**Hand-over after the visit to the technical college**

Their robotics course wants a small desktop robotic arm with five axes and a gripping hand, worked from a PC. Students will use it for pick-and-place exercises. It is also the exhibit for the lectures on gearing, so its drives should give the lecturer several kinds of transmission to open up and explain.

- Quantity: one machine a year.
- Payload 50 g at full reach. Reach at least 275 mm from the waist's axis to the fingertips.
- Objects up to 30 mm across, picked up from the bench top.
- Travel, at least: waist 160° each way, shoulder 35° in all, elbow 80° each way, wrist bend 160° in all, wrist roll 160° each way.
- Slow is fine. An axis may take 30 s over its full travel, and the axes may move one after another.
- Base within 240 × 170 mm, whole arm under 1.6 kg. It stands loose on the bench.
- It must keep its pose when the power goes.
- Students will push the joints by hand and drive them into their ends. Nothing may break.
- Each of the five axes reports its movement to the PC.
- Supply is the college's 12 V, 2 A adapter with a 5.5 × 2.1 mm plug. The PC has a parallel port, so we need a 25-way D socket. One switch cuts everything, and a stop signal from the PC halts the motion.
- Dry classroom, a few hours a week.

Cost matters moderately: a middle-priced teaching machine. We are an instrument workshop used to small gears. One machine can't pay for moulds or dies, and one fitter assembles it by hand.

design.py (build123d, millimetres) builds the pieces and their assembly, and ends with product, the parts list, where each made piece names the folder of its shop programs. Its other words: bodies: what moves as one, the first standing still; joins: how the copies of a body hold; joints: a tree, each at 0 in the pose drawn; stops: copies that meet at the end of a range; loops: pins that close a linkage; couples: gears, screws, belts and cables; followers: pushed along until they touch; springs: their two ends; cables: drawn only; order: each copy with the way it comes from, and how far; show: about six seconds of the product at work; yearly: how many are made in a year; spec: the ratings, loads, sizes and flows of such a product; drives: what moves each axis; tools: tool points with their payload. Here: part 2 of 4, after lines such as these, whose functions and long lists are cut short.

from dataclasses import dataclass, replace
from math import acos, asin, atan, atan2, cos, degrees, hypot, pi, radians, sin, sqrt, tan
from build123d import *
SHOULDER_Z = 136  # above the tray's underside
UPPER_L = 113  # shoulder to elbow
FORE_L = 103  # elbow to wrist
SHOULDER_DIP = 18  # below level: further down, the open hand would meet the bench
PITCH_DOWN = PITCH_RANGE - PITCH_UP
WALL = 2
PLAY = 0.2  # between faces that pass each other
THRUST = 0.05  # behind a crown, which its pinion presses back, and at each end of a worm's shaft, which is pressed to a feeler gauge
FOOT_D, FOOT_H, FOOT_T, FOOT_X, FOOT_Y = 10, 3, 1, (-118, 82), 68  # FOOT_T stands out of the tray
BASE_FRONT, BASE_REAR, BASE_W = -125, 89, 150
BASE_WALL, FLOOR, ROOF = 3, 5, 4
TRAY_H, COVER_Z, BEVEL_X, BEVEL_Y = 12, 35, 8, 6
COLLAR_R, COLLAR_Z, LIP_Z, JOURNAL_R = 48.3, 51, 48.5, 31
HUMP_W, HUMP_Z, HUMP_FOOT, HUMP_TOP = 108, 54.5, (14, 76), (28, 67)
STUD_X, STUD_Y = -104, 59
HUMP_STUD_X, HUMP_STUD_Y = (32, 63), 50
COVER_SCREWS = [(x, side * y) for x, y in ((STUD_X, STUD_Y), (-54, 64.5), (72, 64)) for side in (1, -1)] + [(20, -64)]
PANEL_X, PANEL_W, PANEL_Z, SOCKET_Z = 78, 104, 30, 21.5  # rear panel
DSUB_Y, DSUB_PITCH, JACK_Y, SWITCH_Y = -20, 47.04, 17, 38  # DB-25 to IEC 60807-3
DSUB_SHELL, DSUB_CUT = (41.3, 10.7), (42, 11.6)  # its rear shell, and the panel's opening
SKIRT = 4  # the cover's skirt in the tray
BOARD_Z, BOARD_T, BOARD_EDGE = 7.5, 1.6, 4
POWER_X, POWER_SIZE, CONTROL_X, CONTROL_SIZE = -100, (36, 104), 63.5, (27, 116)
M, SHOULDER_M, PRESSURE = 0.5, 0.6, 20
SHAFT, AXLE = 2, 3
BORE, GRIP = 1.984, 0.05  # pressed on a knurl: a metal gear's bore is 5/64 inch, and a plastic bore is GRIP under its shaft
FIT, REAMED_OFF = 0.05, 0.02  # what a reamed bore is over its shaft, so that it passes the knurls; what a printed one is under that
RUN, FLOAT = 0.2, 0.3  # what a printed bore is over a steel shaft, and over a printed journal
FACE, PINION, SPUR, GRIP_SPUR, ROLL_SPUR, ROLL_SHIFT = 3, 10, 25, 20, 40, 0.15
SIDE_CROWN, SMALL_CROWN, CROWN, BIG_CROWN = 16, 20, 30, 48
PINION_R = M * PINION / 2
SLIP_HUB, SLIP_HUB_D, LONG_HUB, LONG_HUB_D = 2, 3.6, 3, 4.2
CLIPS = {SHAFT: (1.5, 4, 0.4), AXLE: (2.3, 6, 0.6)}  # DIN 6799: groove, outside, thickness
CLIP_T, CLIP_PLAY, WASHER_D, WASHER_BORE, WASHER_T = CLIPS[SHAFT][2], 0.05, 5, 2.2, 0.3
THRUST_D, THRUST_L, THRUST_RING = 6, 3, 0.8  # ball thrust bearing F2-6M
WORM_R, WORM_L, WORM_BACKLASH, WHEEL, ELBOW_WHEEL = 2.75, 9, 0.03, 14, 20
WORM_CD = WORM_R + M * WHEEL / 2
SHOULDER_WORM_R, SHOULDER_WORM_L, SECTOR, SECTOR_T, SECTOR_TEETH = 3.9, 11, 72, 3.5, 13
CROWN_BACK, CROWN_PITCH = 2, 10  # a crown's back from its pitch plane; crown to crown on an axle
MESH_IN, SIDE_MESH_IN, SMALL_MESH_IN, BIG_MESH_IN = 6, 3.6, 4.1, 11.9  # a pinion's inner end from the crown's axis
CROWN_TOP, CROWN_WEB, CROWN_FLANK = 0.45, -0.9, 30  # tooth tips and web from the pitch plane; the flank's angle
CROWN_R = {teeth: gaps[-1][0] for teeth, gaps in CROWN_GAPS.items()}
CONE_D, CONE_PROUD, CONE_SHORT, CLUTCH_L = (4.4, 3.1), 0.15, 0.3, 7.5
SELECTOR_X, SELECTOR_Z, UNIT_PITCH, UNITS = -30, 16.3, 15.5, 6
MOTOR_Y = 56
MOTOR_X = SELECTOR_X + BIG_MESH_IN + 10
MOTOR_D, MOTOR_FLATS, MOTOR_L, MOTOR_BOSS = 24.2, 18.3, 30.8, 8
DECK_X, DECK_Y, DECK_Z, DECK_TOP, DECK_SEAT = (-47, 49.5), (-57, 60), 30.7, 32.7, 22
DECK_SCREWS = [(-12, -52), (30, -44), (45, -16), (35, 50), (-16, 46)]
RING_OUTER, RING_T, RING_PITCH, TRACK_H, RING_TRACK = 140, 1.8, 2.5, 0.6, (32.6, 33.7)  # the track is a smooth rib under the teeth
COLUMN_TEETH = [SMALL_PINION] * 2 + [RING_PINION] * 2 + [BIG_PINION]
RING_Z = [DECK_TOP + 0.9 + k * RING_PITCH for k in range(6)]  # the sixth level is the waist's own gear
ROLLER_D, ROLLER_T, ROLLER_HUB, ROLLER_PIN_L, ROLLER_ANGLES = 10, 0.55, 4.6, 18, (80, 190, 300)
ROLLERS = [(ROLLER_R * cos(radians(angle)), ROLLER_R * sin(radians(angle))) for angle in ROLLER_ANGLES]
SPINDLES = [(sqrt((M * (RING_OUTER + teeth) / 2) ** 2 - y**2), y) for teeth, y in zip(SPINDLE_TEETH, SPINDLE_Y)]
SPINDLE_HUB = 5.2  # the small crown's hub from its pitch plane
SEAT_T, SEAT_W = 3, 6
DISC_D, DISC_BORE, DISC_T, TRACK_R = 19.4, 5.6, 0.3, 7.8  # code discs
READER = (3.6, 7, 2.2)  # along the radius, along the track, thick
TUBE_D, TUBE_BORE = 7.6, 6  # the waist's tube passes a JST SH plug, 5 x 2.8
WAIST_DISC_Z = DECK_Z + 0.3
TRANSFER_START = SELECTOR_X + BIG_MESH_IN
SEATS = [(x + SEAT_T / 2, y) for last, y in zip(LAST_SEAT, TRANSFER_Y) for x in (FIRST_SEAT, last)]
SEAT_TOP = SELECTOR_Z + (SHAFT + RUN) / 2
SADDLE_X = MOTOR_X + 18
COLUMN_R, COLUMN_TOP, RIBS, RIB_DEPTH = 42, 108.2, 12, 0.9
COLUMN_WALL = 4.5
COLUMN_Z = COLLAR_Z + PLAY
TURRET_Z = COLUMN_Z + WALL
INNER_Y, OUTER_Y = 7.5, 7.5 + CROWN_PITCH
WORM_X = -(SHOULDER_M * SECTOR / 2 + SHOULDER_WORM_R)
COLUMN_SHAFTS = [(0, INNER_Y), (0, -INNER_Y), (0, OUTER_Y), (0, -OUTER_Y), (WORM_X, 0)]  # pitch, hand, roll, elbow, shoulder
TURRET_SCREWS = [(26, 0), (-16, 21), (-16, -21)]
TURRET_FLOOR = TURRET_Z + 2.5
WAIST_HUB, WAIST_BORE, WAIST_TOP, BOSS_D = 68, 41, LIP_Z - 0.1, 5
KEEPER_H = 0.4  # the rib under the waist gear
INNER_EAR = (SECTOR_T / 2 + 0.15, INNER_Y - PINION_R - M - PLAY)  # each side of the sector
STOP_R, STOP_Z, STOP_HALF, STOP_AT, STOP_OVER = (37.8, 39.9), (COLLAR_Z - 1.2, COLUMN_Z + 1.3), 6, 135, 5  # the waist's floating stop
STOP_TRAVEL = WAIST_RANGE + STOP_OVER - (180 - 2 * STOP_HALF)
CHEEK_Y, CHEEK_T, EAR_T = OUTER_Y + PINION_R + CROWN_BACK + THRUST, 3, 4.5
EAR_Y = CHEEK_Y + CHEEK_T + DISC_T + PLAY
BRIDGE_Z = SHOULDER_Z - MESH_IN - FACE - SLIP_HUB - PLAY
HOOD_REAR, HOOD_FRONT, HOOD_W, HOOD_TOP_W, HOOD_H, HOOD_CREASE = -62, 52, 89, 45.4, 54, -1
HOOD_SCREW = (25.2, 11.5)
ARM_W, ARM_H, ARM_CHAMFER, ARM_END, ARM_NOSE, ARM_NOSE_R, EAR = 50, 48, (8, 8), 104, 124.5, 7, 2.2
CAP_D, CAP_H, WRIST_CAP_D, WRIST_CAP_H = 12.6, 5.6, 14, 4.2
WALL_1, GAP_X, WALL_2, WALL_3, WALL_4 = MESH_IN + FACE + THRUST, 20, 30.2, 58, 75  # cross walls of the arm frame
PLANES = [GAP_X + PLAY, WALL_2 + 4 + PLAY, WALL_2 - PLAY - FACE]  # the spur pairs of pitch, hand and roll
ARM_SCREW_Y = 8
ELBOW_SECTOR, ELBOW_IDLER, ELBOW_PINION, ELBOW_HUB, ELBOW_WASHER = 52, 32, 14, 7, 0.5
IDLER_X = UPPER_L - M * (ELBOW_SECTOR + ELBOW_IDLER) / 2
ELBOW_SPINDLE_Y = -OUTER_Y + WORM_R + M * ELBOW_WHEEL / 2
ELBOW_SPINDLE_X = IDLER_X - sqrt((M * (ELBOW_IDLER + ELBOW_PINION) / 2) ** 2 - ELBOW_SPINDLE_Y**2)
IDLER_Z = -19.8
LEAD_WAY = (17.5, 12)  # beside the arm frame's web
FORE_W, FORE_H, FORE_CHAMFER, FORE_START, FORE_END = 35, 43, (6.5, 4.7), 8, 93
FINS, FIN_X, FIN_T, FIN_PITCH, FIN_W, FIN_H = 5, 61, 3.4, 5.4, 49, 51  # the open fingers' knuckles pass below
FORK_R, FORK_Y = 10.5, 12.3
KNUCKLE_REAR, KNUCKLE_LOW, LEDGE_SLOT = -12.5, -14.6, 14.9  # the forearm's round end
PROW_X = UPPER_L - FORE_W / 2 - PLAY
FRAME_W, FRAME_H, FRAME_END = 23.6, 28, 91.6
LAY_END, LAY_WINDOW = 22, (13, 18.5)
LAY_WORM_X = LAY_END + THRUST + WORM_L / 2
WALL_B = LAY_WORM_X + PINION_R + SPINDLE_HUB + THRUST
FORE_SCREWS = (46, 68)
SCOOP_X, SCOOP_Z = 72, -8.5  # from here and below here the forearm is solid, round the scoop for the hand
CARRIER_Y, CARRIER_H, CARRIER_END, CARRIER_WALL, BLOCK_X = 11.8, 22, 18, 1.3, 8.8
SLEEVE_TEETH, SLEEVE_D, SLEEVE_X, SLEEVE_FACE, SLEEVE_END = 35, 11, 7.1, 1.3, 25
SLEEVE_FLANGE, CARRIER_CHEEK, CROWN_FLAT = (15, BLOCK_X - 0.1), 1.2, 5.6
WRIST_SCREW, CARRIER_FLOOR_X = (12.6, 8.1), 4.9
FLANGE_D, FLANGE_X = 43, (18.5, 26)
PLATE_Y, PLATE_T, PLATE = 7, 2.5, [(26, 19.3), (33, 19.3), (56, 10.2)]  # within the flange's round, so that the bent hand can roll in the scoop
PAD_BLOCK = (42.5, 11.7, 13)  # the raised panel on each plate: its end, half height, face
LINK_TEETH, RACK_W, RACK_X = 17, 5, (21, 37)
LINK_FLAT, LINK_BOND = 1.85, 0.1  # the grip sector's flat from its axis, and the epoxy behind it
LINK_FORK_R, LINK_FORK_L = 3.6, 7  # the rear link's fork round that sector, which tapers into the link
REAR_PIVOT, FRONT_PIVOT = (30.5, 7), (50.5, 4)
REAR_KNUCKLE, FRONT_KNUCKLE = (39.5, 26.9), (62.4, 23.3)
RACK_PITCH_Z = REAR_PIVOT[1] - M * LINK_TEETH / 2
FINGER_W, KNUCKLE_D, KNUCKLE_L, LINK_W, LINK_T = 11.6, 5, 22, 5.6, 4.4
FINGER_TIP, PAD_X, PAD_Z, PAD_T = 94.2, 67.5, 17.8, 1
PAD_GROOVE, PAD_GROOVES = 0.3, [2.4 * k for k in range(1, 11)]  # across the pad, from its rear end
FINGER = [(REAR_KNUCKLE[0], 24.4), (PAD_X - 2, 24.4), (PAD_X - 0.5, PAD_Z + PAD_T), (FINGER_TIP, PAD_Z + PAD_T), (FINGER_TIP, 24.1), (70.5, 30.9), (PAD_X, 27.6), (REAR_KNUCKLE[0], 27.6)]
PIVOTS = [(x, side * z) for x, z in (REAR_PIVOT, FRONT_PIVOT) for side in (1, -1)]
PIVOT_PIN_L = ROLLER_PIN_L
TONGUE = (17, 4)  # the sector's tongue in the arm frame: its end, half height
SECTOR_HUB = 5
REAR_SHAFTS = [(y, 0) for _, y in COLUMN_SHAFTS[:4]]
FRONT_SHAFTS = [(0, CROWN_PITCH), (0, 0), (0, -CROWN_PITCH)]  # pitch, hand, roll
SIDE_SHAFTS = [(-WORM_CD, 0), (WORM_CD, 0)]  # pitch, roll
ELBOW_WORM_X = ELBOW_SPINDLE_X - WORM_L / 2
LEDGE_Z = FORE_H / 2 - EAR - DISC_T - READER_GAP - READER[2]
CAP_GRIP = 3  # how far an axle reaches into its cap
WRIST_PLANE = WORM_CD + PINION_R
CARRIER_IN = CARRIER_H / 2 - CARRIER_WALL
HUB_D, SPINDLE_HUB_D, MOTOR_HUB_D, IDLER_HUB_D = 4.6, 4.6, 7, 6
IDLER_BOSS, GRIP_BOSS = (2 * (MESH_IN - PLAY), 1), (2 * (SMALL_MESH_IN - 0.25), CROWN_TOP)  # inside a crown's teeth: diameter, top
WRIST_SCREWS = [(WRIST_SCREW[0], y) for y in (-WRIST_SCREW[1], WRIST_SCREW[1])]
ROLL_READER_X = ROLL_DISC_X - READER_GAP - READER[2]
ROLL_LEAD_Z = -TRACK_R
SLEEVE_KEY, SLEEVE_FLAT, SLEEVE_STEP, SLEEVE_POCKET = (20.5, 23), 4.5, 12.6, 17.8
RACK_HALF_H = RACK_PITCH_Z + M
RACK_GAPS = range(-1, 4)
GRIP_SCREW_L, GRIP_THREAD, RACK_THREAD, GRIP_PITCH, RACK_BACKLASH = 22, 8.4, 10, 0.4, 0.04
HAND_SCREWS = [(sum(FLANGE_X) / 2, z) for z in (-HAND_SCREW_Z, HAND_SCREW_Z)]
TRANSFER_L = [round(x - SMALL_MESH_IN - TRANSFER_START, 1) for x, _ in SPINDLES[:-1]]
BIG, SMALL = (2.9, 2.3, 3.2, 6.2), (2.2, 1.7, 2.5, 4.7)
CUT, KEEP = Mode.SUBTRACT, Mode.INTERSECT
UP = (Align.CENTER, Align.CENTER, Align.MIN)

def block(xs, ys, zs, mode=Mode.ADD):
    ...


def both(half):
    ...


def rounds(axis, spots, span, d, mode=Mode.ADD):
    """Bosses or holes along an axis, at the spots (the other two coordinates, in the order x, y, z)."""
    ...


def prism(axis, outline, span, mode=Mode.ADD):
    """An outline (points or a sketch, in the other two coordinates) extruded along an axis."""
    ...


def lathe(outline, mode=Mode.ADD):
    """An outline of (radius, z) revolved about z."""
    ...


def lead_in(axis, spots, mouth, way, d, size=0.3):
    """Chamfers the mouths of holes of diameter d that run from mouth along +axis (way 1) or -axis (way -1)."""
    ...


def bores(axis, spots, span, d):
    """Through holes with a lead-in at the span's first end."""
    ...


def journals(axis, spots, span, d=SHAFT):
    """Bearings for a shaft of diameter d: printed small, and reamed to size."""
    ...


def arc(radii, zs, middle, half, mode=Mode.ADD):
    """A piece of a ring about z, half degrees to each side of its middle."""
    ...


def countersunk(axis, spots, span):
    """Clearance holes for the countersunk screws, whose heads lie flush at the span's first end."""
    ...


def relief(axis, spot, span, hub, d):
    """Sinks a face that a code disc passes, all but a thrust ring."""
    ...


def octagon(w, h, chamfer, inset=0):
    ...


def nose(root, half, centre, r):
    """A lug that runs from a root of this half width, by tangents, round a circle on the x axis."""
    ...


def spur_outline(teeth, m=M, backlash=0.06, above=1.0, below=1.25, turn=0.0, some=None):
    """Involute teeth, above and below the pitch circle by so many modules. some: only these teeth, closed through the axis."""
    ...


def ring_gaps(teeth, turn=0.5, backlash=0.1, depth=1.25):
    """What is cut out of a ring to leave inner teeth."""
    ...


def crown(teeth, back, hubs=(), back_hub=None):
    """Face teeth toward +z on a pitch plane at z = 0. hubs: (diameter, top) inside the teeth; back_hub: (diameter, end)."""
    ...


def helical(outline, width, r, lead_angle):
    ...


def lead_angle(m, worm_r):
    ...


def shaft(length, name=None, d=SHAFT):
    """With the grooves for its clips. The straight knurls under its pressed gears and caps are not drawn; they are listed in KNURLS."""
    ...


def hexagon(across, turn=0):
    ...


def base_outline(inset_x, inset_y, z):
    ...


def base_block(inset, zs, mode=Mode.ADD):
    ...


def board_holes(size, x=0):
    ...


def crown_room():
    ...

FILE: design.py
def make_base_cover():
    inner_top, wall = COVER_Z - ROOF, BASE_WALL + 0.1
    lean = (inner_top - TRAY_H) / (COVER_Z - TRAY_H)
    with BuildPart() as hump_room:
        prism("y", [(HUMP_FOOT[0] + 0.2, inner_top - 1), (HUMP_FOOT[1] - 1, inner_top - 1), (HUMP_TOP[1] - 2, HUMP_Z - BASE_WALL), (HUMP_TOP[0] + 1.6, HUMP_Z - BASE_WALL)], both(HUMP_W / 2 - BASE_WALL))
        rounds("z", [(0, 0)], (LIP_Z, HUMP_Z), 2 * (COLLAR_R - BASE_WALL), CUT)
    with BuildPart() as skirt:
        base_block(BASE_WALL + PLAY, (TRAY_H - SKIRT, TRAY_H + 4))
        base_block(BASE_WALL + 1.8, (TRAY_H - SKIRT, TRAY_H + 4), CUT)
    with BuildPart() as part:
        loft([base_outline(0, 0, TRAY_H), base_outline(BEVEL_X, BEVEL_Y, COVER_Z)])
        rounds("z", [(0, 0)], (COVER_Z, COLLAR_Z), 2 * COLLAR_R)
        prism("y", [(HUMP_FOOT[0], COVER_Z), (HUMP_FOOT[1], COVER_Z), (HUMP_TOP[1], HUMP_Z), (HUMP_TOP[0], HUMP_Z)], both(HUMP_W / 2))
        rounds("z", [(0, 0)], (COLLAR_Z, HUMP_Z), 2 * COLUMN_R + 1, CUT)
        loft([base_outline(wall, wall, TRAY_H), base_outline(wall + lean * BEVEL_X, wall + lean * BEVEL_Y, inner_top)], mode=CUT)
        block((DECK_X[0] - 1, DECK_X[1] + 1), (DECK_Y[0] - 1, DECK_Y[1] + 1), (inner_top, DECK_TOP + 0.4), CUT)
        rounds("z", [(0, 0)], (inner_top, LIP_Z), 2 * (COLLAR_R - BASE_WALL), CUT)
        add(hump_room.part, mode=CUT)
        add(skirt.part)
        bores("z", [(0, 0)], (LIP_Z, COLLAR_Z), 2 * JOURNAL_R)
        studs = [(STUD_X, y) for y in both(STUD_Y)]
        rounds("z", studs, (COVER_Z, COVER_Z + 3.4), 10)
        rounds("z", studs, (COVER_Z, COVER_Z + 6.4), 5.4)
        studs = [(x, y) for x in HUMP_STUD_X for y in both(HUMP_STUD_Y)]
        rounds("z", studs, (HUMP_Z, HUMP_Z + 1.8), 4.6)
        rounds("z", studs, (HUMP_Z, HUMP_Z + 4), 2.4)
        rounds("z", COVER_SCREWS, (TRAY_H, inner_top), 7)
        bores("z", COVER_SCREWS, (TRAY_H, TRAY_H + 9), BIG[1])
        rounds("z", ROLLERS, (RING_Z[5] - ROLLER_T + 0.1, LIP_Z), ROLLER_HUB)  # the rollers' pins dowel this cover to the gear cover
        journals("z", ROLLERS, (RING_Z[5] - ROLLER_T + 0.1, DECK_Z + ROLLER_PIN_L + 0.5))
        lead_in("z", ROLLERS, RING_Z[5] - ROLLER_T + 0.1, 1, SHAFT + FIT, 0.6)
        arc((STOP_R[0] - PLAY, STOP_R[1] + PLAY), (STOP_Z[0], COLLAR_Z), STOP_AT, STOP_HALF + STOP_TRAVEL, CUT)  # the floating stop's pocket
        block((PANEL_X + 1, BASE_REAR), both(PANEL_W / 2 - 2), (TRAY_H - SKIRT, PANEL_Z + 0.5), CUT)  # notch for the rear panel
        block((PANEL_X, PANEL_X + WALL + PLAY), both(PANEL_W / 2 + PLAY), (TRAY_H, PANEL_Z + 0.5), CUT)
    return part.part


def make_gear_cover():  # holds the shafts down, and carries the spindles and the ring gears' rollers
    with BuildPart() as part:
        block(DECK_X, DECK_Y, (DECK_Z, DECK_TOP))
        fillet(part.edges().filter_by(Axis.Z), 6)
        crown_room()
        for k, (x, y) in enumerate(SPINDLES):
            waist = k == UNITS - 1
            low = SELECTOR_Z + (FACE / 2 + 2 * WASHER_T + CLUTCH_L + CLIP_T if waist else PINION_R + SPINDLE_HUB) + 2 * THRUST
            seat = RING_Z[k] - PLAY - (0 if waist else LONG_HUB)
            rounds("z", [(x, y)], (low, DECK_TOP), LONG_HUB_D + 3)
            if seat > DECK_TOP:
                with Locations(Location((x, y, DECK_TOP), degrees(atan2(y, x)))):
                    Cylinder(LONG_HUB_D / 2 + 0.1, seat - DECK_TOP, align=UP)
                    Box(5.5, LONG_HUB_D + 0.2, seat - DECK_TOP, align=(Align.MIN, Align.CENTER, Align.MIN))
            rounds("z", [(x, y)], (seat, COLLAR_Z), LONG_HUB_D + 3 * PLAY, CUT)
            journals("z", [(x, y)], (seat, seat - 4))
            bores("z", [(x, y)], (low, seat - 4), SHAFT + 2 * RUN)
        rounds("z", ROLLERS, (DECK_TOP, RING_Z[0] - ROLLER_T), ROLLER_HUB + 2)
        journals("z", ROLLERS, (RING_Z[0] - ROLLER_T, DECK_Z), BORE - FIT)
        with Locations(*[(x, y, SEAT_TOP) for x, y in SEATS]):
            Box(SEAT_T, SEAT_W - 1.5, DECK_Z - SEAT_TOP, align=UP)  # legs that close the tray's shaft seats
        for x in (MOTOR_X + 2, SADDLE_X):
            block((x, x + 3), (MOTOR_Y - 3, MOTOR_Y + 3), (SELECTOR_Z + MOTOR_D / 2, DECK_Z))
        rounds("z", DECK_SCREWS, (DECK_SEAT, DECK_Z), BIG[3] + 2.4)
        pilots = [DECK_SCREWS[0], DECK_SCREWS[3]]  # two feet reach over their posts
        rounds("z", pilots, (DECK_SEAT - WALL, DECK_SEAT), BIG[3] + 2.4)
        bores("z", pilots, (DECK_SEAT - WALL, DECK_SEAT), 2 * BIG[0] + 0.8 + FLOAT)
        rounds("z", DECK_SCREWS, (DECK_SEAT + WALL, DECK_TOP), BIG[3], CUT)
        rounds("z", DECK_SCREWS, (DECK_SEAT, DECK_TOP), BIG[2], CUT)
        rounds("z", [(0, 0)], (DECK_Z, DECK_TOP), DISC_D + 3, CUT)
    return part.part


def make_ring_roller():
    """A ring gear's teeth lie on its disc, and the ring's track runs on its rim. Hub stands on hub, so each ring keeps its own level."""
    with BuildPart() as part:
        Cylinder(ROLLER_D / 2, ROLLER_T, align=UP)
        Cylinder(ROLLER_HUB / 2, RING_PITCH, align=UP)
        bores("z", [(0, 0)], (RING_PITCH, 0), SHAFT + FIT)
    return part.part


def inner_teeth(level):
    return round(2 * hypot(*COLUMN_SHAFTS[level]) / M) + COLUMN_TEETH[level]


def ring_gear(inner):  # passes a drive from the base into the turret
    with BuildPart() as part:
        prism("z", spur_outline(RING_OUTER, backlash=0.12), (0, RING_T))
        prism("z", ring_gaps(inner), (0, RING_T), CUT)
        lathe([(RING_TRACK[0], 0), (RING_TRACK[1], 0), (RING_TRACK[1], -TRACK_H), (RING_TRACK[0], -TRACK_H)])
    return part.part


def make_wrist_ring_gear():
    return ring_gear(inner_teeth(0))


def make_middle_ring_gear():
    return ring_gear(inner_teeth(2))


def make_shoulder_ring_gear():
    return ring_gear(inner_teeth(4))


def make_foot():
    with BuildPart() as part:
        Cone(0.42 * FOOT_D, FOOT_D / 2, FOOT_H, align=(Align.CENTER, Align.CENTER, Align.MAX))
    return part.part


def board(size):
    with BuildPart() as part:
        Box(*size, BOARD_T, align=UP)
        with Locations(*board_holes(size)):
            Hole(1.2)
    return part.part


def make_power_board():
    return board(POWER_SIZE)


def make_control_board():
    return board(CONTROL_SIZE)


# Turret
def make_turret_foot():
    """The waist's journal, and the lower bearings of the column's shafts."""
    with BuildPart() as part:
        lathe([(0, RING_Z[5] + 0.3), (WAIST_BORE / 2 - FIT, RING_Z[5] + 0.3), (WAIST_BORE / 2 - FIT, WAIST_TOP), (JOURNAL_R - 0.1, WAIST_TOP), (JOURNAL_R - 0.1, COLUMN_Z - 0.4), (JOURNAL_R - 0.5, COLUMN_Z), (0, COLUMN_Z)])
        rounds("z", [(0, 0)], (WAIST_DISC_Z, TURRET_FLOOR), TUBE_D)  # tube for the leads, and pilot
        block(both(6.5), both(2.6), (WAIST_DISC_Z + DISC_T, DECK_TOP))  # the code disc's seat
        for spot, z in zip(COLUMN_SHAFTS, RING_Z):
            rounds("z", [spot], (z + RING_T + PLAY, COLUMN_Z), BOSS_D - 0.2)
            journals("z", [spot], (z + RING_T + PLAY, z + RING_T + 4.2))
            bores("z", [spot], (COLUMN_Z, z + RING_T + 4.2), SHAFT + 2 * RUN)
        rounds("z", [(0, 0)], (DECK_Z, COLUMN_TOP), TUBE_BORE, CUT)
        rounds("z", TURRET_SCREWS, (WAIST_TOP, COLUMN_Z), BIG[2], CUT)
    return part.part


def make_waist_gear():
    """With the column it holds the collar's lip between them. Its rib keeps the top ring gear down on its rollers."""
    with BuildPart() as part:
        prism("z", spur_outline(RING_OUTER, backlash=0.12), (RING_Z[5], RING_Z[5] + RING_T))
        rounds("z", [(0, 0)], (RING_Z[5], WAIST_TOP), WAIST_HUB)
        rib = (RING_Z[5] - KEEPER_H, RING_Z[5])
        rounds("z", [(0, 0)], rib, 2 * RING_TRACK[1])
        rounds("z", [(0, 0)], rib, 2 * RING_TRACK[0], CUT)
        for spots, d in (([(0, 0)], WAIST_BORE), (COLUMN_SHAFTS[4:], BOSS_D), (TURRET_SCREWS, BIG[2])):
            rounds("z", spots, (RING_Z[5], WAIST_TOP), d, CUT)
    return part.part


def make_waist_stop():
    """The column's lug pushes it to either end of its pocket, so that the waist stops just past half a turn each way."""
    with BuildPart() as part:
        arc(STOP_R, STOP_Z, 0, STOP_HALF)
    return part.part


def make_column():
    pitch, valley = (COLUMN_TOP - COLUMN_Z) / RIBS, COLUMN_R - RIB_DEPTH
    with BuildPart() as part:
        with BuildSketch(Plane.XZ):
            with BuildLine():
                for k in range(RIBS):
                    ThreePointArc((valley, COLUMN_Z + k * pitch), (COLUMN_R, COLUMN_Z + (k + 0.5) * pitch), (valley, COLUMN_Z + (k + 1) * pitch))
                Polyline((valley, COLUMN_TOP), (valley - COLUMN_WALL, COLUMN_TOP), (valley - COLUMN_WALL, TURRET_Z), (0, TURRET_Z), (0, COLUMN_Z), (valley, COLUMN_Z))
            make_face()
        revolve(axis=Axis.Z)
        rounds("z", COLUMN_SHAFTS + TURRET_SCREWS, (COLUMN_Z, TURRET_Z), BIG[2], CUT)
        bores("z", [(0, 0)], (COLUMN_Z, TURRET_Z), TUBE_D + FLOAT)
        arc((STOP_R[0] - PLAY, STOP_R[1] + PLAY), (COLUMN_Z, STOP_Z[1] + PLAY), STOP_AT + 180, 180 - STOP_HALF, CUT)  # leaves the lug for the waist's stop
    return part.part


def make_turret_frame():
    floor, tie, post = TURRET_FLOOR, (107, 110), (WORM_X - 9.5, WORM_X - 5.5)
    gap = SHOULDER_WORM_R + SHOULDER_M + 0.3
    brackets = {1: SHOULDER_WORM_L / 2 + THRUST_L, -1: SHOULDER_WORM_L / 2 + THRUST}  # the arm's weight presses the worm up, against a ball thrust bearing
    top = SHOULDER_Z + brackets[1] + 4
    upright = Pos(0, SHOULDER_Z) * Rot(0, 0, 90) * nose(TURRET_Z - SHOULDER_Z, 14, 0, 6)
    with BuildPart() as part:
        rounds("z", [(0, 0)], (TURRET_Z, floor), 72)
        for side in (1, -1):
            prism("y", upright, (side * EAR_Y, side * (EAR_Y + EAR_T)))
        relief("y", (0, SHOULDER_Z), (EAR_Y, EAR_Y + DISC_T), DISC_BORE - PLAY, DISC_D + 2)
        block(both(3.5), both(EAR_Y), (BRIDGE_Z - 4, BRIDGE_Z))
        for side in (1, -1):  # ears that carry the axle beside the sector, and cradles in which the crowns lie until the axle comes
            span = [side * y for y in INNER_EAR]
            block(both(3.5), span, (BRIDGE_Z, SHOULDER_Z))
            rounds("y", [(0, SHOULDER_Z)], span, 9)
            for y in (INNER_Y, OUTER_Y):
                span = [side * (y + PINION_R + back) for back in (CROWN_BACK / 2, CROWN_BACK)]
                block(both(3.5), span, (BRIDGE_Z, SHOULDER_Z - CROWN_R[CROWN] + 1))
                rounds("y", [(0, SHOULDER_Z)], span, 2 * (CROWN_R[CROWN] + PLAY), CUT)
        block(both(4), both(EAR_Y), tie)
        block((post[0], 0), both(5), tie)
        block(post, both(gap), (floor, top))
        for side in (1, -1):  # brackets above and below the worm, and a plate on each side that takes its thrust to the bridge and the floor
            block((post[1], WORM_X + 2.8), both(gap), (SHOULDER_Z + side * brackets[side], SHOULDER_Z + side * (brackets[side] + 4)))
            prism("y", [(post[0], floor), (-10, floor), (-10, tie[0]), (-3.5, tie[0]), (-3.5, BRIDGE_Z - 1), (-10, BRIDGE_Z - 1), (-10, SHOULDER_Z), (WORM_X + 2.8, top), (post[0], top)], (side * gap, side * (gap + WALL)))
        rounds("z", TURRET_SCREWS, (floor, floor + 6), 6.6)
        bores("z", TURRET_SCREWS, (TURRET_Z, floor + 6), BIG[1])
        journals("z", COLUMN_SHAFTS[:4], (BRIDGE_Z, BRIDGE_Z - 4))
        journals("z", COLUMN_SHAFTS[4:], (top, SHOULDER_Z - brackets[-1] - 4))
        bores("z", COLUMN_SHAFTS, (TURRET_Z, tie[1]), SHAFT + 2 * RUN)
        bores("z", [(0, 0)], (TURRET_Z, floor), TUBE_D + FLOAT)
        for side in (1, -1):
            journals("y", [(0, SHOULDER_Z)], (side * (EAR_Y + EAR_T), 0), AXLE)
        block(both(READER[1] / 2 + 0.05), (EAR_Y, EAR_Y + EAR_T), (SHOULDER_Z - TRACK_R - READER[0] / 2, SHOULDER_Z - TRACK_R + READER[0] / 2 + 0.1), CUT)
    return part.part


# Shoulder and upper arm
def sector_outline():
    return spur_outline(SECTOR, SHOULDER_M, WORM_BACKLASH, some=range(-(SECTOR_TEETH // 2), SECTOR_TEETH // 2 + 1))


def make_shoulder_sector():
    with BuildPart() as part:
        add(helical(sector_outline(), SECTOR_T, SHOULDER_M * SECTOR / 2, lead_angle(SHOULDER_M, SHOULDER_WORM_R)))
        Cylinder(SECTOR_HUB, SECTOR_T)
        block((-TONGUE[0], 0), both(TONGUE[1]), both(SECTOR_T / 2))
        bores("z", [(0, 0)], (SECTOR_T / 2, -SECTOR_T / 2), AXLE + FIT)
    return part.part

def make_arm_frame():
    top, low, inside = ARM_H / 2 - WALL - 0.15, -14.5, octagon(ARM_W, ARM_H, ARM_CHAMFER, WALL + 0.15)
    rear, wide, prow = HOOD_REAR + WALL, CHEEK_Y + CHEEK_T, PROW_X - 3.5
    with BuildPart() as part:
        for side in (1, -1):
            span = (side * CHEEK_Y, side * wide)
            rounds("y", [(0, 0)], span, 20)
            prism("y", [(GAP_X, -6), (GAP_X, 10), (-20, 14), (rear, 14), (rear, 9), (-8, -6), (0, -10)], span)
            rounds("x", [(side * HOOD_SCREW[0], HOOD_SCREW[1])], (rear, rear + 11), 6)
        rounds("y", [(0, 0)], both(wide + DISC_T), DISC_BORE - 0.1)
        rounds("y", [(0, 0)], both(CHEEK_Y), DISC_BORE, CUT)
        bores("x", [(side * HOOD_SCREW[0], HOOD_SCREW[1]) for side in (1, -1)], (rear, rear + 9), SMALL[1])
        # first wall: the rear shafts' bearing, and the pocket for the sector's tongue
        block((WALL_1, GAP_X), both(CHEEK_Y), both(3.5))
        block((GAP_X - 3, GAP_X), both(CHEEK_Y), both(10))
        block((GAP_X - 3, GAP_X), (-17, 14), (low, top))
        block((11, GAP_X), both(4.5), both(6.5))
        block((WALL_1, TONGUE[0] + 0.1), both(SECTOR_T / 2 + 0.05), both(TONGUE[1] + 0.03), CUT)
        lead_in("x", [(0, 0)], WALL_1, 1, SECTOR_T, 0.6)
        rounds("x", [FRONT_SHAFTS[2]], (GAP_X, PLANES[2] - PLAY), 4.4)
        rounds("x", [REAR_SHAFTS[2]], (GAP_X, PLANES[2] - PLAY), 4.8)
        # second wall, spine and cross walls
        block((WALL_2, WALL_2 + 4), (-21, 14), (low, top))
        rounds("x", [FRONT_SHAFTS[0]], (PLANES[0] + FACE + PLAY, WALL_2), 4.4)
        block((GAP_X, WALL_2), (-17, -11.5), (low, -10))
        block((GAP_X, prow + 1.4), both(14), (top - 2.5, top))
        for side in (1, -1):
            block((WALL_2, WALL_4), (side * 12, side * 14), (-6, top))
        prism("x", inside, (WALL_3, WALL_3 + 3))
        prism("x", inside, (WALL_4, WALL_4 + 3))
        screws = [(WALL_3 + 1.5, y) for y in both(ARM_SCREW_Y)]
        rounds("z", screws, (-top - 0.15, -12), 5.6)
        bores("z", screws, (-top - 0.15, -13.5), SMALL[1])
        # elbow gearbox and prow
        rounds("x", [REAR_SHAFTS[3]], (WALL_4, ELBOW_WORM_X - THRUST), 4.4)
        block((WALL_4, prow + 1.4), (-14, 11), (-top, IDLER_Z - PLAY))
        block((prow, IDLER_X + 3.2), both(5), (-top, IDLER_Z - PLAY))
        block((WALL_4, prow + 1.4), (9, 11), (-top, 11))
        block((WALL_4, prow + 1), (-13, -5.5), (FACE / 2 + PLAY, 5))
        block((prow, prow + 1.4), (7, 9), (IDLER_Z + FACE + PLAY, 11))
        block((prow, PROW_X), both(7), (IDLER_Z + FACE + PLAY, LEDGE_SLOT + PLAY))
        block((IDLER_X - 2.5, prow), both(3), (IDLER_Z + FACE + PLAY, KNUCKLE_LOW + 1))
        block((prow, PROW_X), (-6, 1.5), (LEDGE_SLOT, top - 0.2))
        block((prow, UPPER_L - TRACK_R + READER[0] / 2), both(READER[1] / 2), (LEDGE_SLOT + PLAY, LEDGE_Z))
        journals("x", REAR_SHAFTS, (WALL_1, PLANES[2]))
        bores("x", REAR_SHAFTS[1:2] + FRONT_SHAFTS, (WALL_2 + 4, GAP_X), SHAFT + RUN)
        bores("x", REAR_SHAFTS[3:], (WALL_2, WALL_4), SHAFT + RUN)
        journals("x", REAR_SHAFTS[3:], (ELBOW_WORM_X - THRUST, WALL_4))
        journals("x", FRONT_SHAFTS, (PROW_X, prow))
        bores("x", FRONT_SHAFTS, (WALL_4 + 3, WALL_3), SHAFT + 2 * RUN)
        journals("z", [(ELBOW_SPINDLE_X, ELBOW_SPINDLE_Y)], (-top, 5))
        journals("z", [(IDLER_X, 0)], (-top, KNUCKLE_LOW - 0.1))
        for side in (1, -1):
            journals("y", [(0, 0)], (side * (wide + DISC_T), side * CHEEK_Y), AXLE)
        block((WALL_3, WALL_4 + 3), (14, ARM_W), (LEAD_WAY[1] - 3, top), CUT)  # the leads are laid in from the side
    return part.part


def column_room():
    """What the column takes of the housing and the upper arm at the lower end of the shoulder's range."""
    for angle in (SHOULDER_DIP + 1, SHOULDER_DIP - 5):
        with Locations(Rot(0, -angle, 0) * Pos(0, 0, COLUMN_Z - SHOULDER_Z)):
            Cylinder(COLUMN_R + 0.4, COLUMN_TOP - COLUMN_Z + 0.5, align=UP, mode=CUT)


def hood_outline(inset):
    slant = atan2(HOOD_W / 2 - HOOD_TOP_W / 2, HOOD_H / 2 - HOOD_CREASE)
    half = [(HOOD_W / 2 - inset, -HOOD_H / 2), (HOOD_W / 2 - inset, HOOD_CREASE - inset * tan(slant / 2)), (HOOD_TOP_W / 2 - inset * tan(pi / 4 - slant / 2), HOOD_H / 2 - inset)]
    return half + [(-y, z) for y, z in half[::-1]]


def make_shoulder_housing():
    front = (HOOD_FRONT - WALL, HOOD_FRONT)
    with BuildPart() as part:
        prism("x", hood_outline(0), (HOOD_REAR, HOOD_FRONT))
        prism("x", hood_outline(WALL), (HOOD_REAR + WALL, HOOD_FRONT - WALL), CUT)
        prism("x", octagon(ARM_W, ARM_H, ARM_CHAMFER, -0.1), front, CUT)
        block(front, both(OUTER_Y + 1.5), (-HOOD_H / 2, 0), CUT)
        column_room()
        countersunk("x", [(y, HOOD_SCREW[1]) for y in both(HOOD_SCREW[0])], (HOOD_REAR, HOOD_REAR + WALL))
    return part.part


def make_upper_arm():
    swept = [(UPPER_L + y, z) for y, z in octagon(FORE_W, FORE_H, FORE_CHAMFER, -0.3)]
    end_wall = UPPER_L - FORE_W / 2 - 2.1
    ear = nose(ARM_END, 15.5, ARM_NOSE - ARM_NOSE_R, ARM_NOSE_R)
    with BuildPart() as part:
        prism("x", octagon(ARM_W, ARM_H, ARM_CHAMFER), (HOOD_FRONT - WALL, ARM_END))
        prism("y", swept, both(ARM_W), CUT)  # the sides end 9 short, so that the elbow can swing its 90 degrees
        for side in (1, -1):
            prism("z", ear, (side * (ARM_H / 2 - EAR), side * ARM_H / 2))
        prism("x", octagon(ARM_W, ARM_H, ARM_CHAMFER, WALL), (HOOD_FRONT - WALL, end_wall), CUT)
        block((end_wall, end_wall + 4), both(7.4), both(ARM_H / 2 - WALL), CUT)
        block((end_wall, ARM_END), both(7.4), both(ARM_H / 2 - EAR), CUT)
        rounds("z", [(UPPER_L, 0)], both(ARM_H / 2 - EAR), M * (ELBOW_SECTOR + 4), CUT)
        block((end_wall, ARM_END), both(M * (ELBOW_IDLER + 3) / 2), (EAR - ARM_H / 2, IDLER_Z + FACE + PLAY), CUT)  # passes the idler
        column_room()
        for side in (1, -1):
            journals("z", [(UPPER_L, 0)], (side * ARM_H / 2, side * (ARM_H / 2 - EAR)), AXLE)
        countersunk("z", [(WALL_3 + 1.5, y) for y in both(ARM_SCREW_Y)], (-ARM_H / 2, 0))
    return part.part


def cap(d, h):
    with BuildPart() as part:
        Cylinder(d / 2, h, align=UP)
        chamfer(part.edges().sort_by(Axis.Z)[-1], 0.3)
        bores("z", [(0, 0)], (0, CAP_GRIP + 0.2), AXLE - GRIP)
    return part.part


def make_elbow_cap():
    return cap(CAP_D, CAP_H)


def make_wrist_cap():
    return cap(WRIST_CAP_D, WRIST_CAP_H)


# Forearm
def hand_room():
    """The scoop under the forearm's end that takes the carrier and the hand's flange when the wrist is bent right down"""
    with Locations(Pos(FORE_L, 0, 0) * Rot(0, PITCH_DOWN + 0.5, 0)):
        rounds("x", [(0, 0)], (CARRIER_END - 0.1, PLATE[-1][0]), FLANGE_D + 0.8, CUT)
        block((CARRIER_FLOOR_X - 0.3, CARRIER_END), both(FORK_Y), both(CARRIER_H / 2 + 0.3), CUT)


def make_forearm():
    ear_low, room = FORE_H / 2 - EAR, (FORE_START + 1.8, FRAME_END - WALL)
    floor, stack = IDLER_Z + FACE, CROWN_PITCH + PINION_R + CROWN_BACK + 0.02
    section = octagon(FORE_W, FORE_H, FORE_CHAMFER)
    with BuildPart() as knuckle:  # closes round the elbow's crowns, with slots for what enters from the upper arm
        lathe([(0, FORE_H / 2), section[1], section[0], (FORE_W / 2, KNUCKLE_LOW), (0, KNUCKLE_LOW)])
        block((KNUCKLE_REAR, 0), both(FORE_W), both(FORE_H), KEEP)
        prism("x", [(y, max(z, KNUCKLE_LOW)) for y, z in section[:5] + section[-1:]], (0, FORE_START))
        rounds("z", [(0, 0)], (KNUCKLE_LOW, LEDGE_SLOT), FORE_W - 2 * WALL - 0.1, CUT)
        block((0, FORE_START), both(FORE_W / 2 - WALL), (KNUCKLE_LOW, LEDGE_SLOT), CUT)
        block((KNUCKLE_REAR, FORE_START - 1), both(FORE_W), (LEDGE_SLOT, ear_low), CUT)
        block((0, FORE_START), both(9), (LEDGE_SLOT, ear_low), CUT)
        for _, z in FRONT_SHAFTS:
            block((KNUCKLE_REAR, SHAFT / 2 + 0.3), both(FORE_W), (z - SHAFT / 2 - PLAY, z + SHAFT / 2 + PLAY), CUT)
    with BuildPart() as part:
        prism("x", section, (FORE_START, FORE_END))
        add(knuckle.part)
        with Locations(*[(FIN_X + FIN_T / 2 + k * FIN_PITCH, 0, 0) for k in range(FINS)]):
            Box(FIN_T, FIN_W, FIN_H)
        prism("y", nose(FORE_END, FORE_H / 2 - FORE_CHAMFER[1], FORE_L, FORK_R), both(FORE_W / 2))
        block((FRAME_END, FORE_L + FORK_R), both(FORK_Y), both(FORE_H), CUT)
        rounds("z", [(0, 0)], (floor, -stack - PLAY), M * (ELBOW_SECTOR - 3))
        block((0, FORE_START), both(FORE_W / 2), (floor + 2 * PLAY, KNUCKLE_LOW))
        rounds("z", [(0, 0)], (3 * CROWN_PITCH - stack + 0.1, ear_low), DISC_BORE - 0.1)
        rounds("z", [(0, 0)], (floor, -stack), 7)
        prism("x", octagon(FORE_W, FORE_H, FORE_CHAMFER, WALL), room, CUT)
        block((FORE_START, room[0]), both(5.1), (-stack, FRAME_H / 2 + 0.1), CUT)
        block((FORE_START, room[0]), both(9), (LEDGE_SLOT, ear_low), CUT)  # for the code disc and the leads
        prism("x", [(y, min(z, SCOOP_Z)) for y, z in section[3:] + section[:1]], (SCOOP_X, FRAME_END))
        block((SCOOP_X, FRAME_END), both(FRAME_W / 2 + 0.1), both(FRAME_H / 2 + 0.1), CUT)
        block((room[1], FRAME_END), both(FORK_Y), both(5), CUT)  # lets the frame's crowns in
        hand_room()
        relief("y", (FORE_L, 0), (FORK_Y, FORK_Y + DISC_T), DISC_BORE - PLAY, 2 * FORK_R + 1)
        screws = [(x, 0) for x in FORE_SCREWS]
        rounds("z", screws, (-FORE_H / 2 + 1, -FRAME_H / 2), 8)
        rounds("z", screws, (-FIN_H / 2, -FRAME_H / 2 - WALL), SMALL[3], CUT)
        rounds("z", screws, (-FORE_H / 2, 0), SMALL[2], CUT)
        journals("z", [(0, 0)], (FORE_H / 2, 0), AXLE)
        journals("z", [(0, 0)], (floor, 0), AXLE)
        # the pitch reader's pocket in one cheek, the roll lead's loop in the other
        block((FORE_L - TRACK_R - READER[0] / 2 - 0.05, FORE_L - TRACK_R + READER[0] / 2 + 0.05), (FORK_Y, FORK_Y + 0.3 + READER[2]), both(READER[1] / 2 + 0.05), CUT)
        block((room[1], FORE_L - TRACK_R), (FORK_Y - 1, FORK_Y + 0.3 + READER[2]), both(1.5), CUT)
        loop_room = (-FORK_Y - 2.4, -FORK_Y)
        rounds("y", [(FORE_L, 0)], loop_room, 17.6, CUT)
        rounds("y", [(FORE_L, 0)], loop_room, DISC_BORE)
        block((room[1], FORE_L - 7), (-FORK_Y - 2.4, 1 - FORK_Y), both(3.5), CUT)
        for side in (1, -1):
            journals("y", [(FORE_L, 0)], (side * FORE_W / 2, side * FORK_Y), AXLE)
    return part.part


def make_forearm_frame():
    plate = CROWN_PITCH + FACE / 2 + PLAY
    with BuildPart() as part:
        block((WALL_1, LAY_END), both(5), both(FRAME_H / 2))
        for side in (1, -1):
            block((LAY_END - 5, FRAME_END), both(FRAME_W / 2), (side * plate, side * FRAME_H / 2))
        for span in ((WALL_B, WALL_B + SEAT_T), (FRAME_END - 5.5, FRAME_END)):
            block(span, both(FRAME_W / 2), both(FRAME_H / 2))
        block((SCOOP_X, FRAME_END), both(FRAME_W / 2), (-FRAME_H / 2, SCOOP_Z))
        hand_room()
        block((LAY_END, LAY_END + WORM_L + 2 * PLAY), both(WORM_R + M + 0.3), both(FRAME_H), CUT)
        for side in (1, -1):  # windows for the drag springs
            block(LAY_WINDOW, both(5), [side * (CROWN_PITCH + z) for z in both(WASHER_D / 2 + 0.1)], CUT)
        for (y, _), side in zip(SIDE_SHAFTS, (1, -1)):
            rounds("z", [(LAY_WORM_X, y)], (-side * plate, -side * (SIDE_MESH_IN + FACE + 1.6)), 5)
        block((FORE_SCREWS[0] + 6, FORE_SCREWS[1] - 6), both(7.5), both(FRAME_H), CUT)
        screws = [(x, 0) for x in FORE_SCREWS]
        rounds("z", screws, (-plate, -4), 5.4)
        bores("z", screws, (-FRAME_H / 2, -5.5), SMALL[1])
        journals("x", FRONT_SHAFTS, (WALL_1, LAY_END))
        journals("x", SIDE_SHAFTS + FRONT_SHAFTS[1:2], (FRAME_END, FRAME_END - 5.5))
        journals("x", SIDE_SHAFTS, (WALL_B + SEAT_T, WALL_B))
        bores("x", FRONT_SHAFTS[1:2], (WALL_B + SEAT_T, WALL_B), SHAFT + 2 * RUN)
        for (y, _), side in zip(SIDE_SHAFTS, (1, -1)):
            journals("z", [(LAY_WORM_X, y)], (side * FRAME_H / 2, -side * (FRAME_H / 2 - 0.9)))
    return part.part


# Wrist
def sleeve_bearing():
    rounds("x", [(0, 0)], (BLOCK_X, CARRIER_END), SLEEVE_D + RUN, CUT)
    relief("x", (0, 0), (CARRIER_END - DISC_T, CARRIER_END), SLEEVE_D + 2, FLANGE_D)


def make_wrist_carrier():
    inside = CARRIER_Y - CARRIER_CHEEK
    with BuildPart() as part:
        for side in (1, -1):
            span = (side * inside, side * CARRIER_Y)
            rounds("y", [(0, 0)], span, 2 * (CARRIER_IN - 0.1))
            block((0, BLOCK_X), span, both(CARRIER_IN - 0.1))
        block((BLOCK_X, CARRIER_END), both(CARRIER_Y), (0, CARRIER_H), CUT)
        block((CARRIER_FLOOR_X, CARRIER_END), both(CARRIER_Y), (-CARRIER_H / 2, 0.2 - CARRIER_IN))
        block((CARRIER_FLOOR_X, BLOCK_X), both(inside), (-CARRIER_IN, 0), CUT)
        block((BLOCK_X, CARRIER_END), both(CARRIER_Y), (-CARRIER_H / 2, 0))
        block((CROWN_FLAT + 0.02, BLOCK_X), (-inside, CROWN_WEB - WRIST_PLANE + 0.15), both(CARRIER_IN - 0.1))  # the pitch crown's flat lies against this step
        rounds("y", [(0, 0)], (-CARRIER_Y - DISC_T, 0.75 - WRIST_PLANE), DISC_BORE - 0.1)
        rounds("y", [(0, 0)], (CARRIER_Y, CARRIER_Y + DISC_T), DISC_BORE - 0.1)
        for side in (1, -1):
            journals("y", [(0, 0)], (side * (CARRIER_Y + DISC_T), 0), AXLE)
        sleeve_bearing()
        rounds("z", WRIST_SCREWS, (-CARRIER_H / 2, -3.5), SMALL[3], CUT)
        rounds("z", WRIST_SCREWS, (-CARRIER_H / 2, 0), SMALL[2], CUT)
        # the roll reader's pocket, and the groove for its lead
        block((ROLL_READER_X, CARRIER_END), both(READER[1] / 2 + 0.05), (-TRACK_R - READER[0] / 2, 0), CUT)
        prism("z", [(CARRIER_END, 0), (CARRIER_END, -CARRIER_Y), (2, -CARRIER_Y), (2, -inside), (BLOCK_X, -inside), (ROLL_READER_X - 3.5, 1.5 - CARRIER_Y), (ROLL_READER_X, 4.5 - CARRIER_Y), (ROLL_READER_X, 0)], (ROLL_LEAD_Z - 0.9, ROLL_LEAD_Z + 0.9), CUT)
    return part.part


def make_wrist_cover():
    with BuildPart() as part:
        rounds("y", [(0, 0)], both(CARRIER_Y), CARRIER_H)
        block((-CARRIER_H, 0), both(CARRIER_Y), (0, CARRIER_H), KEEP)
        rounds("y", [(0, 0)], both(CARRIER_Y), 2 * CARRIER_IN, CUT)
        block((0, BLOCK_X), both(CARRIER_Y), (CARRIER_IN, CARRIER_H / 2))
        block((-CARRIER_H / 2, -CARRIER_IN), both(CARRIER_Y), (-1.6, 0))
        block((BLOCK_X, CARRIER_END), both(CARRIER_Y), (0, CARRIER_H / 2))
        for y in (-WORM_CD, 0, WORM_CD):  # the forearm's shafts pass here as the wrist bends up
            block((-CARRIER_H, -0.9), (y - 1.25, y + 1.25), both(CARRIER_H), CUT)
        sleeve_bearing()
        bores("z", WRIST_SCREWS, (0, 7), SMALL[1])
    return part.part


def make_pitch_crown():
    """On the carrier's boss, its flat on -x."""
    back = CARRIER_Y - CARRIER_CHEEK - WRIST_PLANE
    with BuildPart() as part:
        crown(CROWN, back)
        block((-CARRIER_H, -CROWN_FLAT), both(CARRIER_H), both(CROWN_PITCH), CUT)
        Hole((DISC_BORE - FIT) / 2)
    return part.part


def make_roll_crown():
    back, top = CARRIER_Y - CARRIER_CHEEK - THRUST - WRIST_PLANE, WRIST_PLANE - 3.1
    with BuildPart() as part:
        crown(CROWN, back, [(IDLER_HUB_D, top)])
        bores("z", [(0, 0)], (top, -back), AXLE + FIT)
    return part.part


def make_grip_crown():
    back, top = WRIST_PLANE - 0.75 - THRUST - PINION_R, PINION_R + 3
    with BuildPart() as part:
        crown(SMALL_CROWN, CROWN_BACK, [GRIP_BOSS, (HUB_D, top)], (HUB_D, -back))
        bores("z", [(0, 0)], (top, -back), AXLE + FIT)
    return part.part


def make_hand_sleeve():  # the roll axis' gear and journal
    with BuildPart() as part:
        prism("x", spur_outline(SLEEVE_TEETH, backlash=0.1, turn=0.5), (SLEEVE_X, SLEEVE_X + SLEEVE_FACE))
        rounds("x", [(0, 0)], (SLEEVE_X, SLEEVE_FLANGE[1]), SLEEVE_FLANGE[0])
        rounds("x", [(0, 0)], (SLEEVE_X, SLEEVE_END), SLEEVE_D)
        for side in (1, -1):
            block(SLEEVE_KEY, both(SLEEVE_D), (side * SLEEVE_FLAT, side * SLEEVE_D), CUT)
        rounds("x", [(0, 0)], (SLEEVE_X, SMALL_MESH_IN + FACE + THRUST_L), THRUST_D + 2 * FIT, CUT)
        rounds("x", [(0, 0)], (SLEEVE_STEP, SLEEVE_END), RACK_W + FIT, CUT)
        block((SLEEVE_POCKET, SLEEVE_END), both(RACK_W / 2 + FIT), both(RACK_HALF_H + FIT), CUT)
        rounds("x", [(0, 0)], (SLEEVE_X, SLEEVE_STEP), SHAFT + FIT, CUT)
    return part.part


def make_grip_screw():  # M2 at its front end
    return shaft(GRIP_SCREW_L)


def make_grip_rack():
    """Nut at its rear, teeth above and below."""
    flank = lambda height: pi * M / 4 + RACK_BACKLASH / 2 + height * tan(radians(PRESSURE))
    with BuildPart() as part:
        block(RACK_X, both(RACK_W / 2), both(RACK_HALF_H))
        for side in (1, -1):
            for k in RACK_GAPS:
                x = REAR_PIVOT[0] + k * pi * M
                prism("y", [(x + way * flank(h), side * (RACK_PITCH_Z + h)) for way, h in ((-1, M), (-1, -1.25 * M), (1, -1.25 * M), (1, M))], both(RACK_W), CUT)
        rounds("x", [(0, 0)], (RACK_X[0], RACK_X[0] + RACK_THREAD), SHAFT, CUT)  # M2
        rounds("x", [(0, 0)], RACK_X, 1.6, CUT)
    return part.part


# Hand
def hand_shell(side):
    span = lambda a, b: (side * a, side * b)
    face = PLATE_Y + PLATE_T
    with BuildPart() as part:
        rounds("x", [(0, 0)], FLANGE_X, FLANGE_D)
        block((0, FINGER_TIP), span(0, FLANGE_D), both(FLANGE_D), KEEP)
        prism("y", PLATE + [(x, -z) for x, z in PLATE[::-1]], span(PLATE_Y, face))
        block((FLANGE_X[1], PAD_BLOCK[0]), span(face, PAD_BLOCK[2]), both(PAD_BLOCK[1]))
        rounds("y", PIVOTS[2:] + [(31.5, z) for z in both(15.5)], span(face, face + 1.2), 5.4)
        rounds("y", PIVOTS[2:] + [(31.5, z) for z in both(15.5)], span(face + 0.8, face + 1.2), 2.6, CUT)
        block((FLANGE_X[1], RACK_X[1]), span(RACK_W / 2 + 0.1, PLATE_Y), both(1.8))  # guides the rack
        rounds("x", [(0, 0)], (FLANGE_X[0], SLEEVE_KEY[0] + 0.05), SLEEVE_D + 0.1, CUT)
        rounds("x", [(0, 0)], (SLEEVE_KEY[1] - 0.05, SLEEVE_END + 0.05), SLEEVE_D + 0.1, CUT)
        block((SLEEVE_KEY[0], SLEEVE_KEY[1]), both(SLEEVE_D / 2 + 0.05), both(SLEEVE_FLAT + 0.03), CUT)
        block((SLEEVE_END, FLANGE_X[1]), both(RACK_W / 2 + 0.2), both(REAR_PIVOT[1] + 4), CUT)
        journals("y", PIVOTS, span(PLATE_Y, PIVOT_PIN_L / 2 + 0.1))
        if side > 0:
            bores("y", HAND_SCREWS, span(0, 8), SMALL[1])
        else:
            rounds("y", HAND_SCREWS, span(0, 3), SMALL[2], CUT)
            rounds("y", HAND_SCREWS, span(3, FLANGE_D), SMALL[3], CUT)
    return part.part


def make_near_hand_shell():
    return hand_shell(1)


def make_far_hand_shell():
    return hand_shell(-1)


def reach(pivot, knuckle):
    return hypot(knuckle[0] - pivot[0], knuckle[1] - pivot[1]), atan2(knuckle[1] - pivot[1], knuckle[0] - pivot[0])


def link(length):
    block((0, length), both(LINK_T / 2), both(LINK_W / 2))
    rounds("z", [(length, 0)], both(LINK_W / 2), LINK_T)
    rounds("z", [(0, 0)], both(PLATE_Y - PLAY), LINK_T + 0.4)


def sector_seat():
    """The grip sector's place in its link: in the open hand, the tooth next to its middle one points at the rack."""
    return Rot(0, 0, -90 - degrees(reach(REAR_PIVOT, REAR_KNUCKLE)[1]) - 360 / LINK_TEETH)


def make_grip_sector():
    """Its flat, on -x, bears on the floor of the link's fork, and the pivot pin passes through both."""
    with BuildPart() as part:
        prism("z", spur_outline(LINK_TEETH), both(RACK_W / 2))
        block((-LINK_FORK_L, -LINK_FLAT), both(LINK_FORK_L), both(RACK_W), CUT)
        bores("z", [(0, 0)], (RACK_W / 2, -RACK_W / 2), SHAFT + FIT)
    return part.part


def make_sector_link():
    length, _ = reach(REAR_PIVOT, REAR_KNUCKLE)
    slot = RACK_W / 2 + PLAY
    with BuildPart() as part:
        link(length)
        block((0, length - 5.5), both(LINK_T / 2), both(FINGER_W / 2))
        prism("z", nose(LINK_FORK_L, LINK_T / 2, 0, LINK_FORK_R), both(FINGER_W / 2))
        with Locations(sector_seat()):  # the fork's slot, left bare of paint
            block((-LINK_FLAT - LINK_BOND, LINK_FORK_L), both(LINK_FORK_L), both(slot), CUT)
        chamfer(part.edges().filter_by(GeomType.CIRCLE).filter_by_position(Axis.Z, -slot - FIT, slot + FIT), 0.3)
        journals("z", [(0, 0), (length, 0)], (PLATE_Y - PLAY, -PLATE_Y))
    return part.part


def make_front_link():
    length, _ = reach(FRONT_PIVOT, FRONT_KNUCKLE)
    with BuildPart() as part:
        link(length)
        journals("z", [(0, 0), (length, 0)], (PLATE_Y - PLAY, -PLATE_Y))
    return part.part


def make_finger():
    """The upper finger as it stands in the open hand."""
    slot = both(LINK_W / 2 + PLAY)
    with BuildPart() as part:
        prism("y", FINGER, both(FINGER_W / 2))
        rounds("y", [REAR_KNUCKLE, FRONT_KNUCKLE], both(KNUCKLE_L / 2), KNUCKLE_D)
        block((REAR_KNUCKLE[0] - 4, REAR_KNUCKLE[0] + 2.6), slot, (0, 40), CUT)
        block((FRONT_KNUCKLE[0] - 5, FRONT_KNUCKLE[0] + 2.6), slot, (0, FRONT_KNUCKLE[1] + LINK_T / 2 + 0.3), CUT)
        journals("y", [REAR_KNUCKLE, FRONT_KNUCKLE], (KNUCKLE_L / 2, -KNUCKLE_L / 2), BORE - FIT)  # the pins are pressed in
    return part.part


def make_finger_pad():
    with BuildPart() as part:
        Box(FINGER_TIP - PAD_X, FINGER_W - 1, PAD_T, align=(Align.MIN, Align.CENTER, Align.MIN))
        with Locations(*[(x, 0) for x in PAD_GROOVES]):
            Box(PAD_GROOVE, FINGER_W, PAD_GROOVE, align=UP, mode=CUT)
    return part.part


# Bought parts
def ring(outer, bore, thick):
    with BuildPart() as part:
        Cylinder(outer / 2, thick, align=UP)
        Hole(bore / 2)
    return part.part


def make_code_disc():
    return ring(DISC_D, DISC_BORE, DISC_T)


def make_waist_code_disc():
    return ring(DISC_D, TUBE_D + 0.1, DISC_T)


def make_roll_code_disc():
    return ring(21, SLEEVE_D + 0.1, DISC_T)


def make_thrust_bearing():
    """Housing ring, cage and balls, from the shaft's ring up."""
    with BuildPart() as part:
        lathe([(WASHER_BORE / 2, THRUST_RING), (THRUST_D / 2 - 0.2, THRUST_RING), (THRUST_D / 2 - 0.2, THRUST_L - THRUST_RING), (THRUST_D / 2, THRUST_L - THRUST_RING), (THRUST_D / 2, THRUST_L), (WASHER_BORE / 2, THRUST_L)])
    return part.part


def make_encoder_reader():
    """Its window looks along +z; x is the disc's radius."""
    with BuildPart() as part:
        Box(*READER, align=UP)
        block(both(1), both(2), (READER[2] - 0.3, READER[2]), CUT)
    return part.part


def screw(d, length, head_d, head_h, point):
    with BuildPart() as part:
        lathe([(0, -length), (d / 10 if point > 1 else 0.38 * d, -length), (d / 2, point - length), (d / 2, 0), (head_d / 2, 0), (head_d / 2, 0.55 * head_h), (0.32 * head_d, head_h), (0, head_h)])
        with Locations((0, 0, head_h)):
            Box(0.5 * head_d, 0.12 * head_d, head_h, mode=CUT)
            Box(0.12 * head_d, 0.5 * head_d, head_h, mode=CUT)
    return part.part


def tapping(d, length):
    return screw(d, length, 1.9 * d, 0.83 * d, 0.8 * d)


def make_countersunk_screw():
    d = SMALL[0]
    with BuildPart() as part:
        lathe([(0, -9.5), (d / 10, -9.5), (d / 2, 0.8 * d - 9.5), (d / 2, -d / 2), (d, 0), (0, 0)])
        Box(d, 0.2 * d, 0.8 * d, mode=CUT)
        Box(0.2 * d, d, 0.8 * d, mode=CUT)
    return part.part


def dowel(d, length):
    with BuildPart() as part:
        Cylinder(d / 2, length, align=UP)
        chamfer(part.edges().filter_by(GeomType.CIRCLE), d / 10)
    return part.part


def nut(d, across, thick):
    with BuildPart() as part:
        prism("z", hexagon(across), (0, thick))
        Hole(d / 2)
    return part.part


def clip(d):
    groove, outside, thick = CLIPS[d]
    with BuildPart() as part:
        add(ring(outside, groove, thick))
        block((0, outside), both(0.42 * groove), (0, thick), CUT)
    return part.part


def make_parallel_socket():
    """DB-25, solder cups; its flange bears on z = 0."""
    with BuildPart() as part:
        block(both(26.5), both(6.25), (0, 1))
        prism("z", [(-19.2, 4), (19.2, 4), (17.8, -4), (-17.8, -4)], (1, 7))
        block(both(DSUB_SHELL[0] / 2), both(DSUB_SHELL[1] / 2), (-4, 0))
        block(both(17.5), both(2), (-8, -4))
        rounds("z", [(x, 0) for x in both(DSUB_PITCH / 2)], (0, 1), 3.2, CUT)
        rounds("z", [((k - 12) * 1.385, 1.42 * (-1) ** k) for k in range(25)], (3, 7), 1.1, CUT)
    return part.part

def make_screw_post():
    with BuildPart() as part:
        prism("z", hexagon(4.8), (0, 5))
        rounds("z", [(0, 0)], (-6, 0), 3)
        rounds("z", [(0, 0)], (1, 5), 2.8, CUT)
    return part.part


def make_supply_socket():
    with BuildPart() as part:
        lathe([(0, -13), (3.25, -13), (3.25, -8), (4, -8), (4, 0), (5, 0), (5, 2), (2.85, 2), (2.85, -7), (1, -7), (1, 1), (0, 1)])
    return part.part


def make_power_switch():
    with BuildPart() as part:
        block(both(10.5), both(7.5), (0, 2))
        block(both(9.5), both(6.35), (-11, 0))
        block(both(3.9), both(2.4), (-17.1, -11))
        prism("y", [(-8.3, 2), (8.3, 2), (8.3, 5.1), (-8.3, 3)], both(5))
    return part.part


# Shafts and axles


def make_short_transfer_shaft():
    return shaft(TRANSFER_L[0], "Short transfer shaft")


def make_transfer_shaft():
    return shaft(TRANSFER_L[1], "Transfer shaft")


def make_long_transfer_shaft():
    return shaft(TRANSFER_L[2], "Long transfer shaft")


def make_shoulder_transfer_shaft():
    return shaft(TRANSFER_L[4], "Shoulder transfer shaft")


def make_waist_transfer_shaft():
    return shaft(round(SPINDLES[-1][0] + WORM_L / 2 - TRANSFER_START, 1), "Waist transfer shaft")
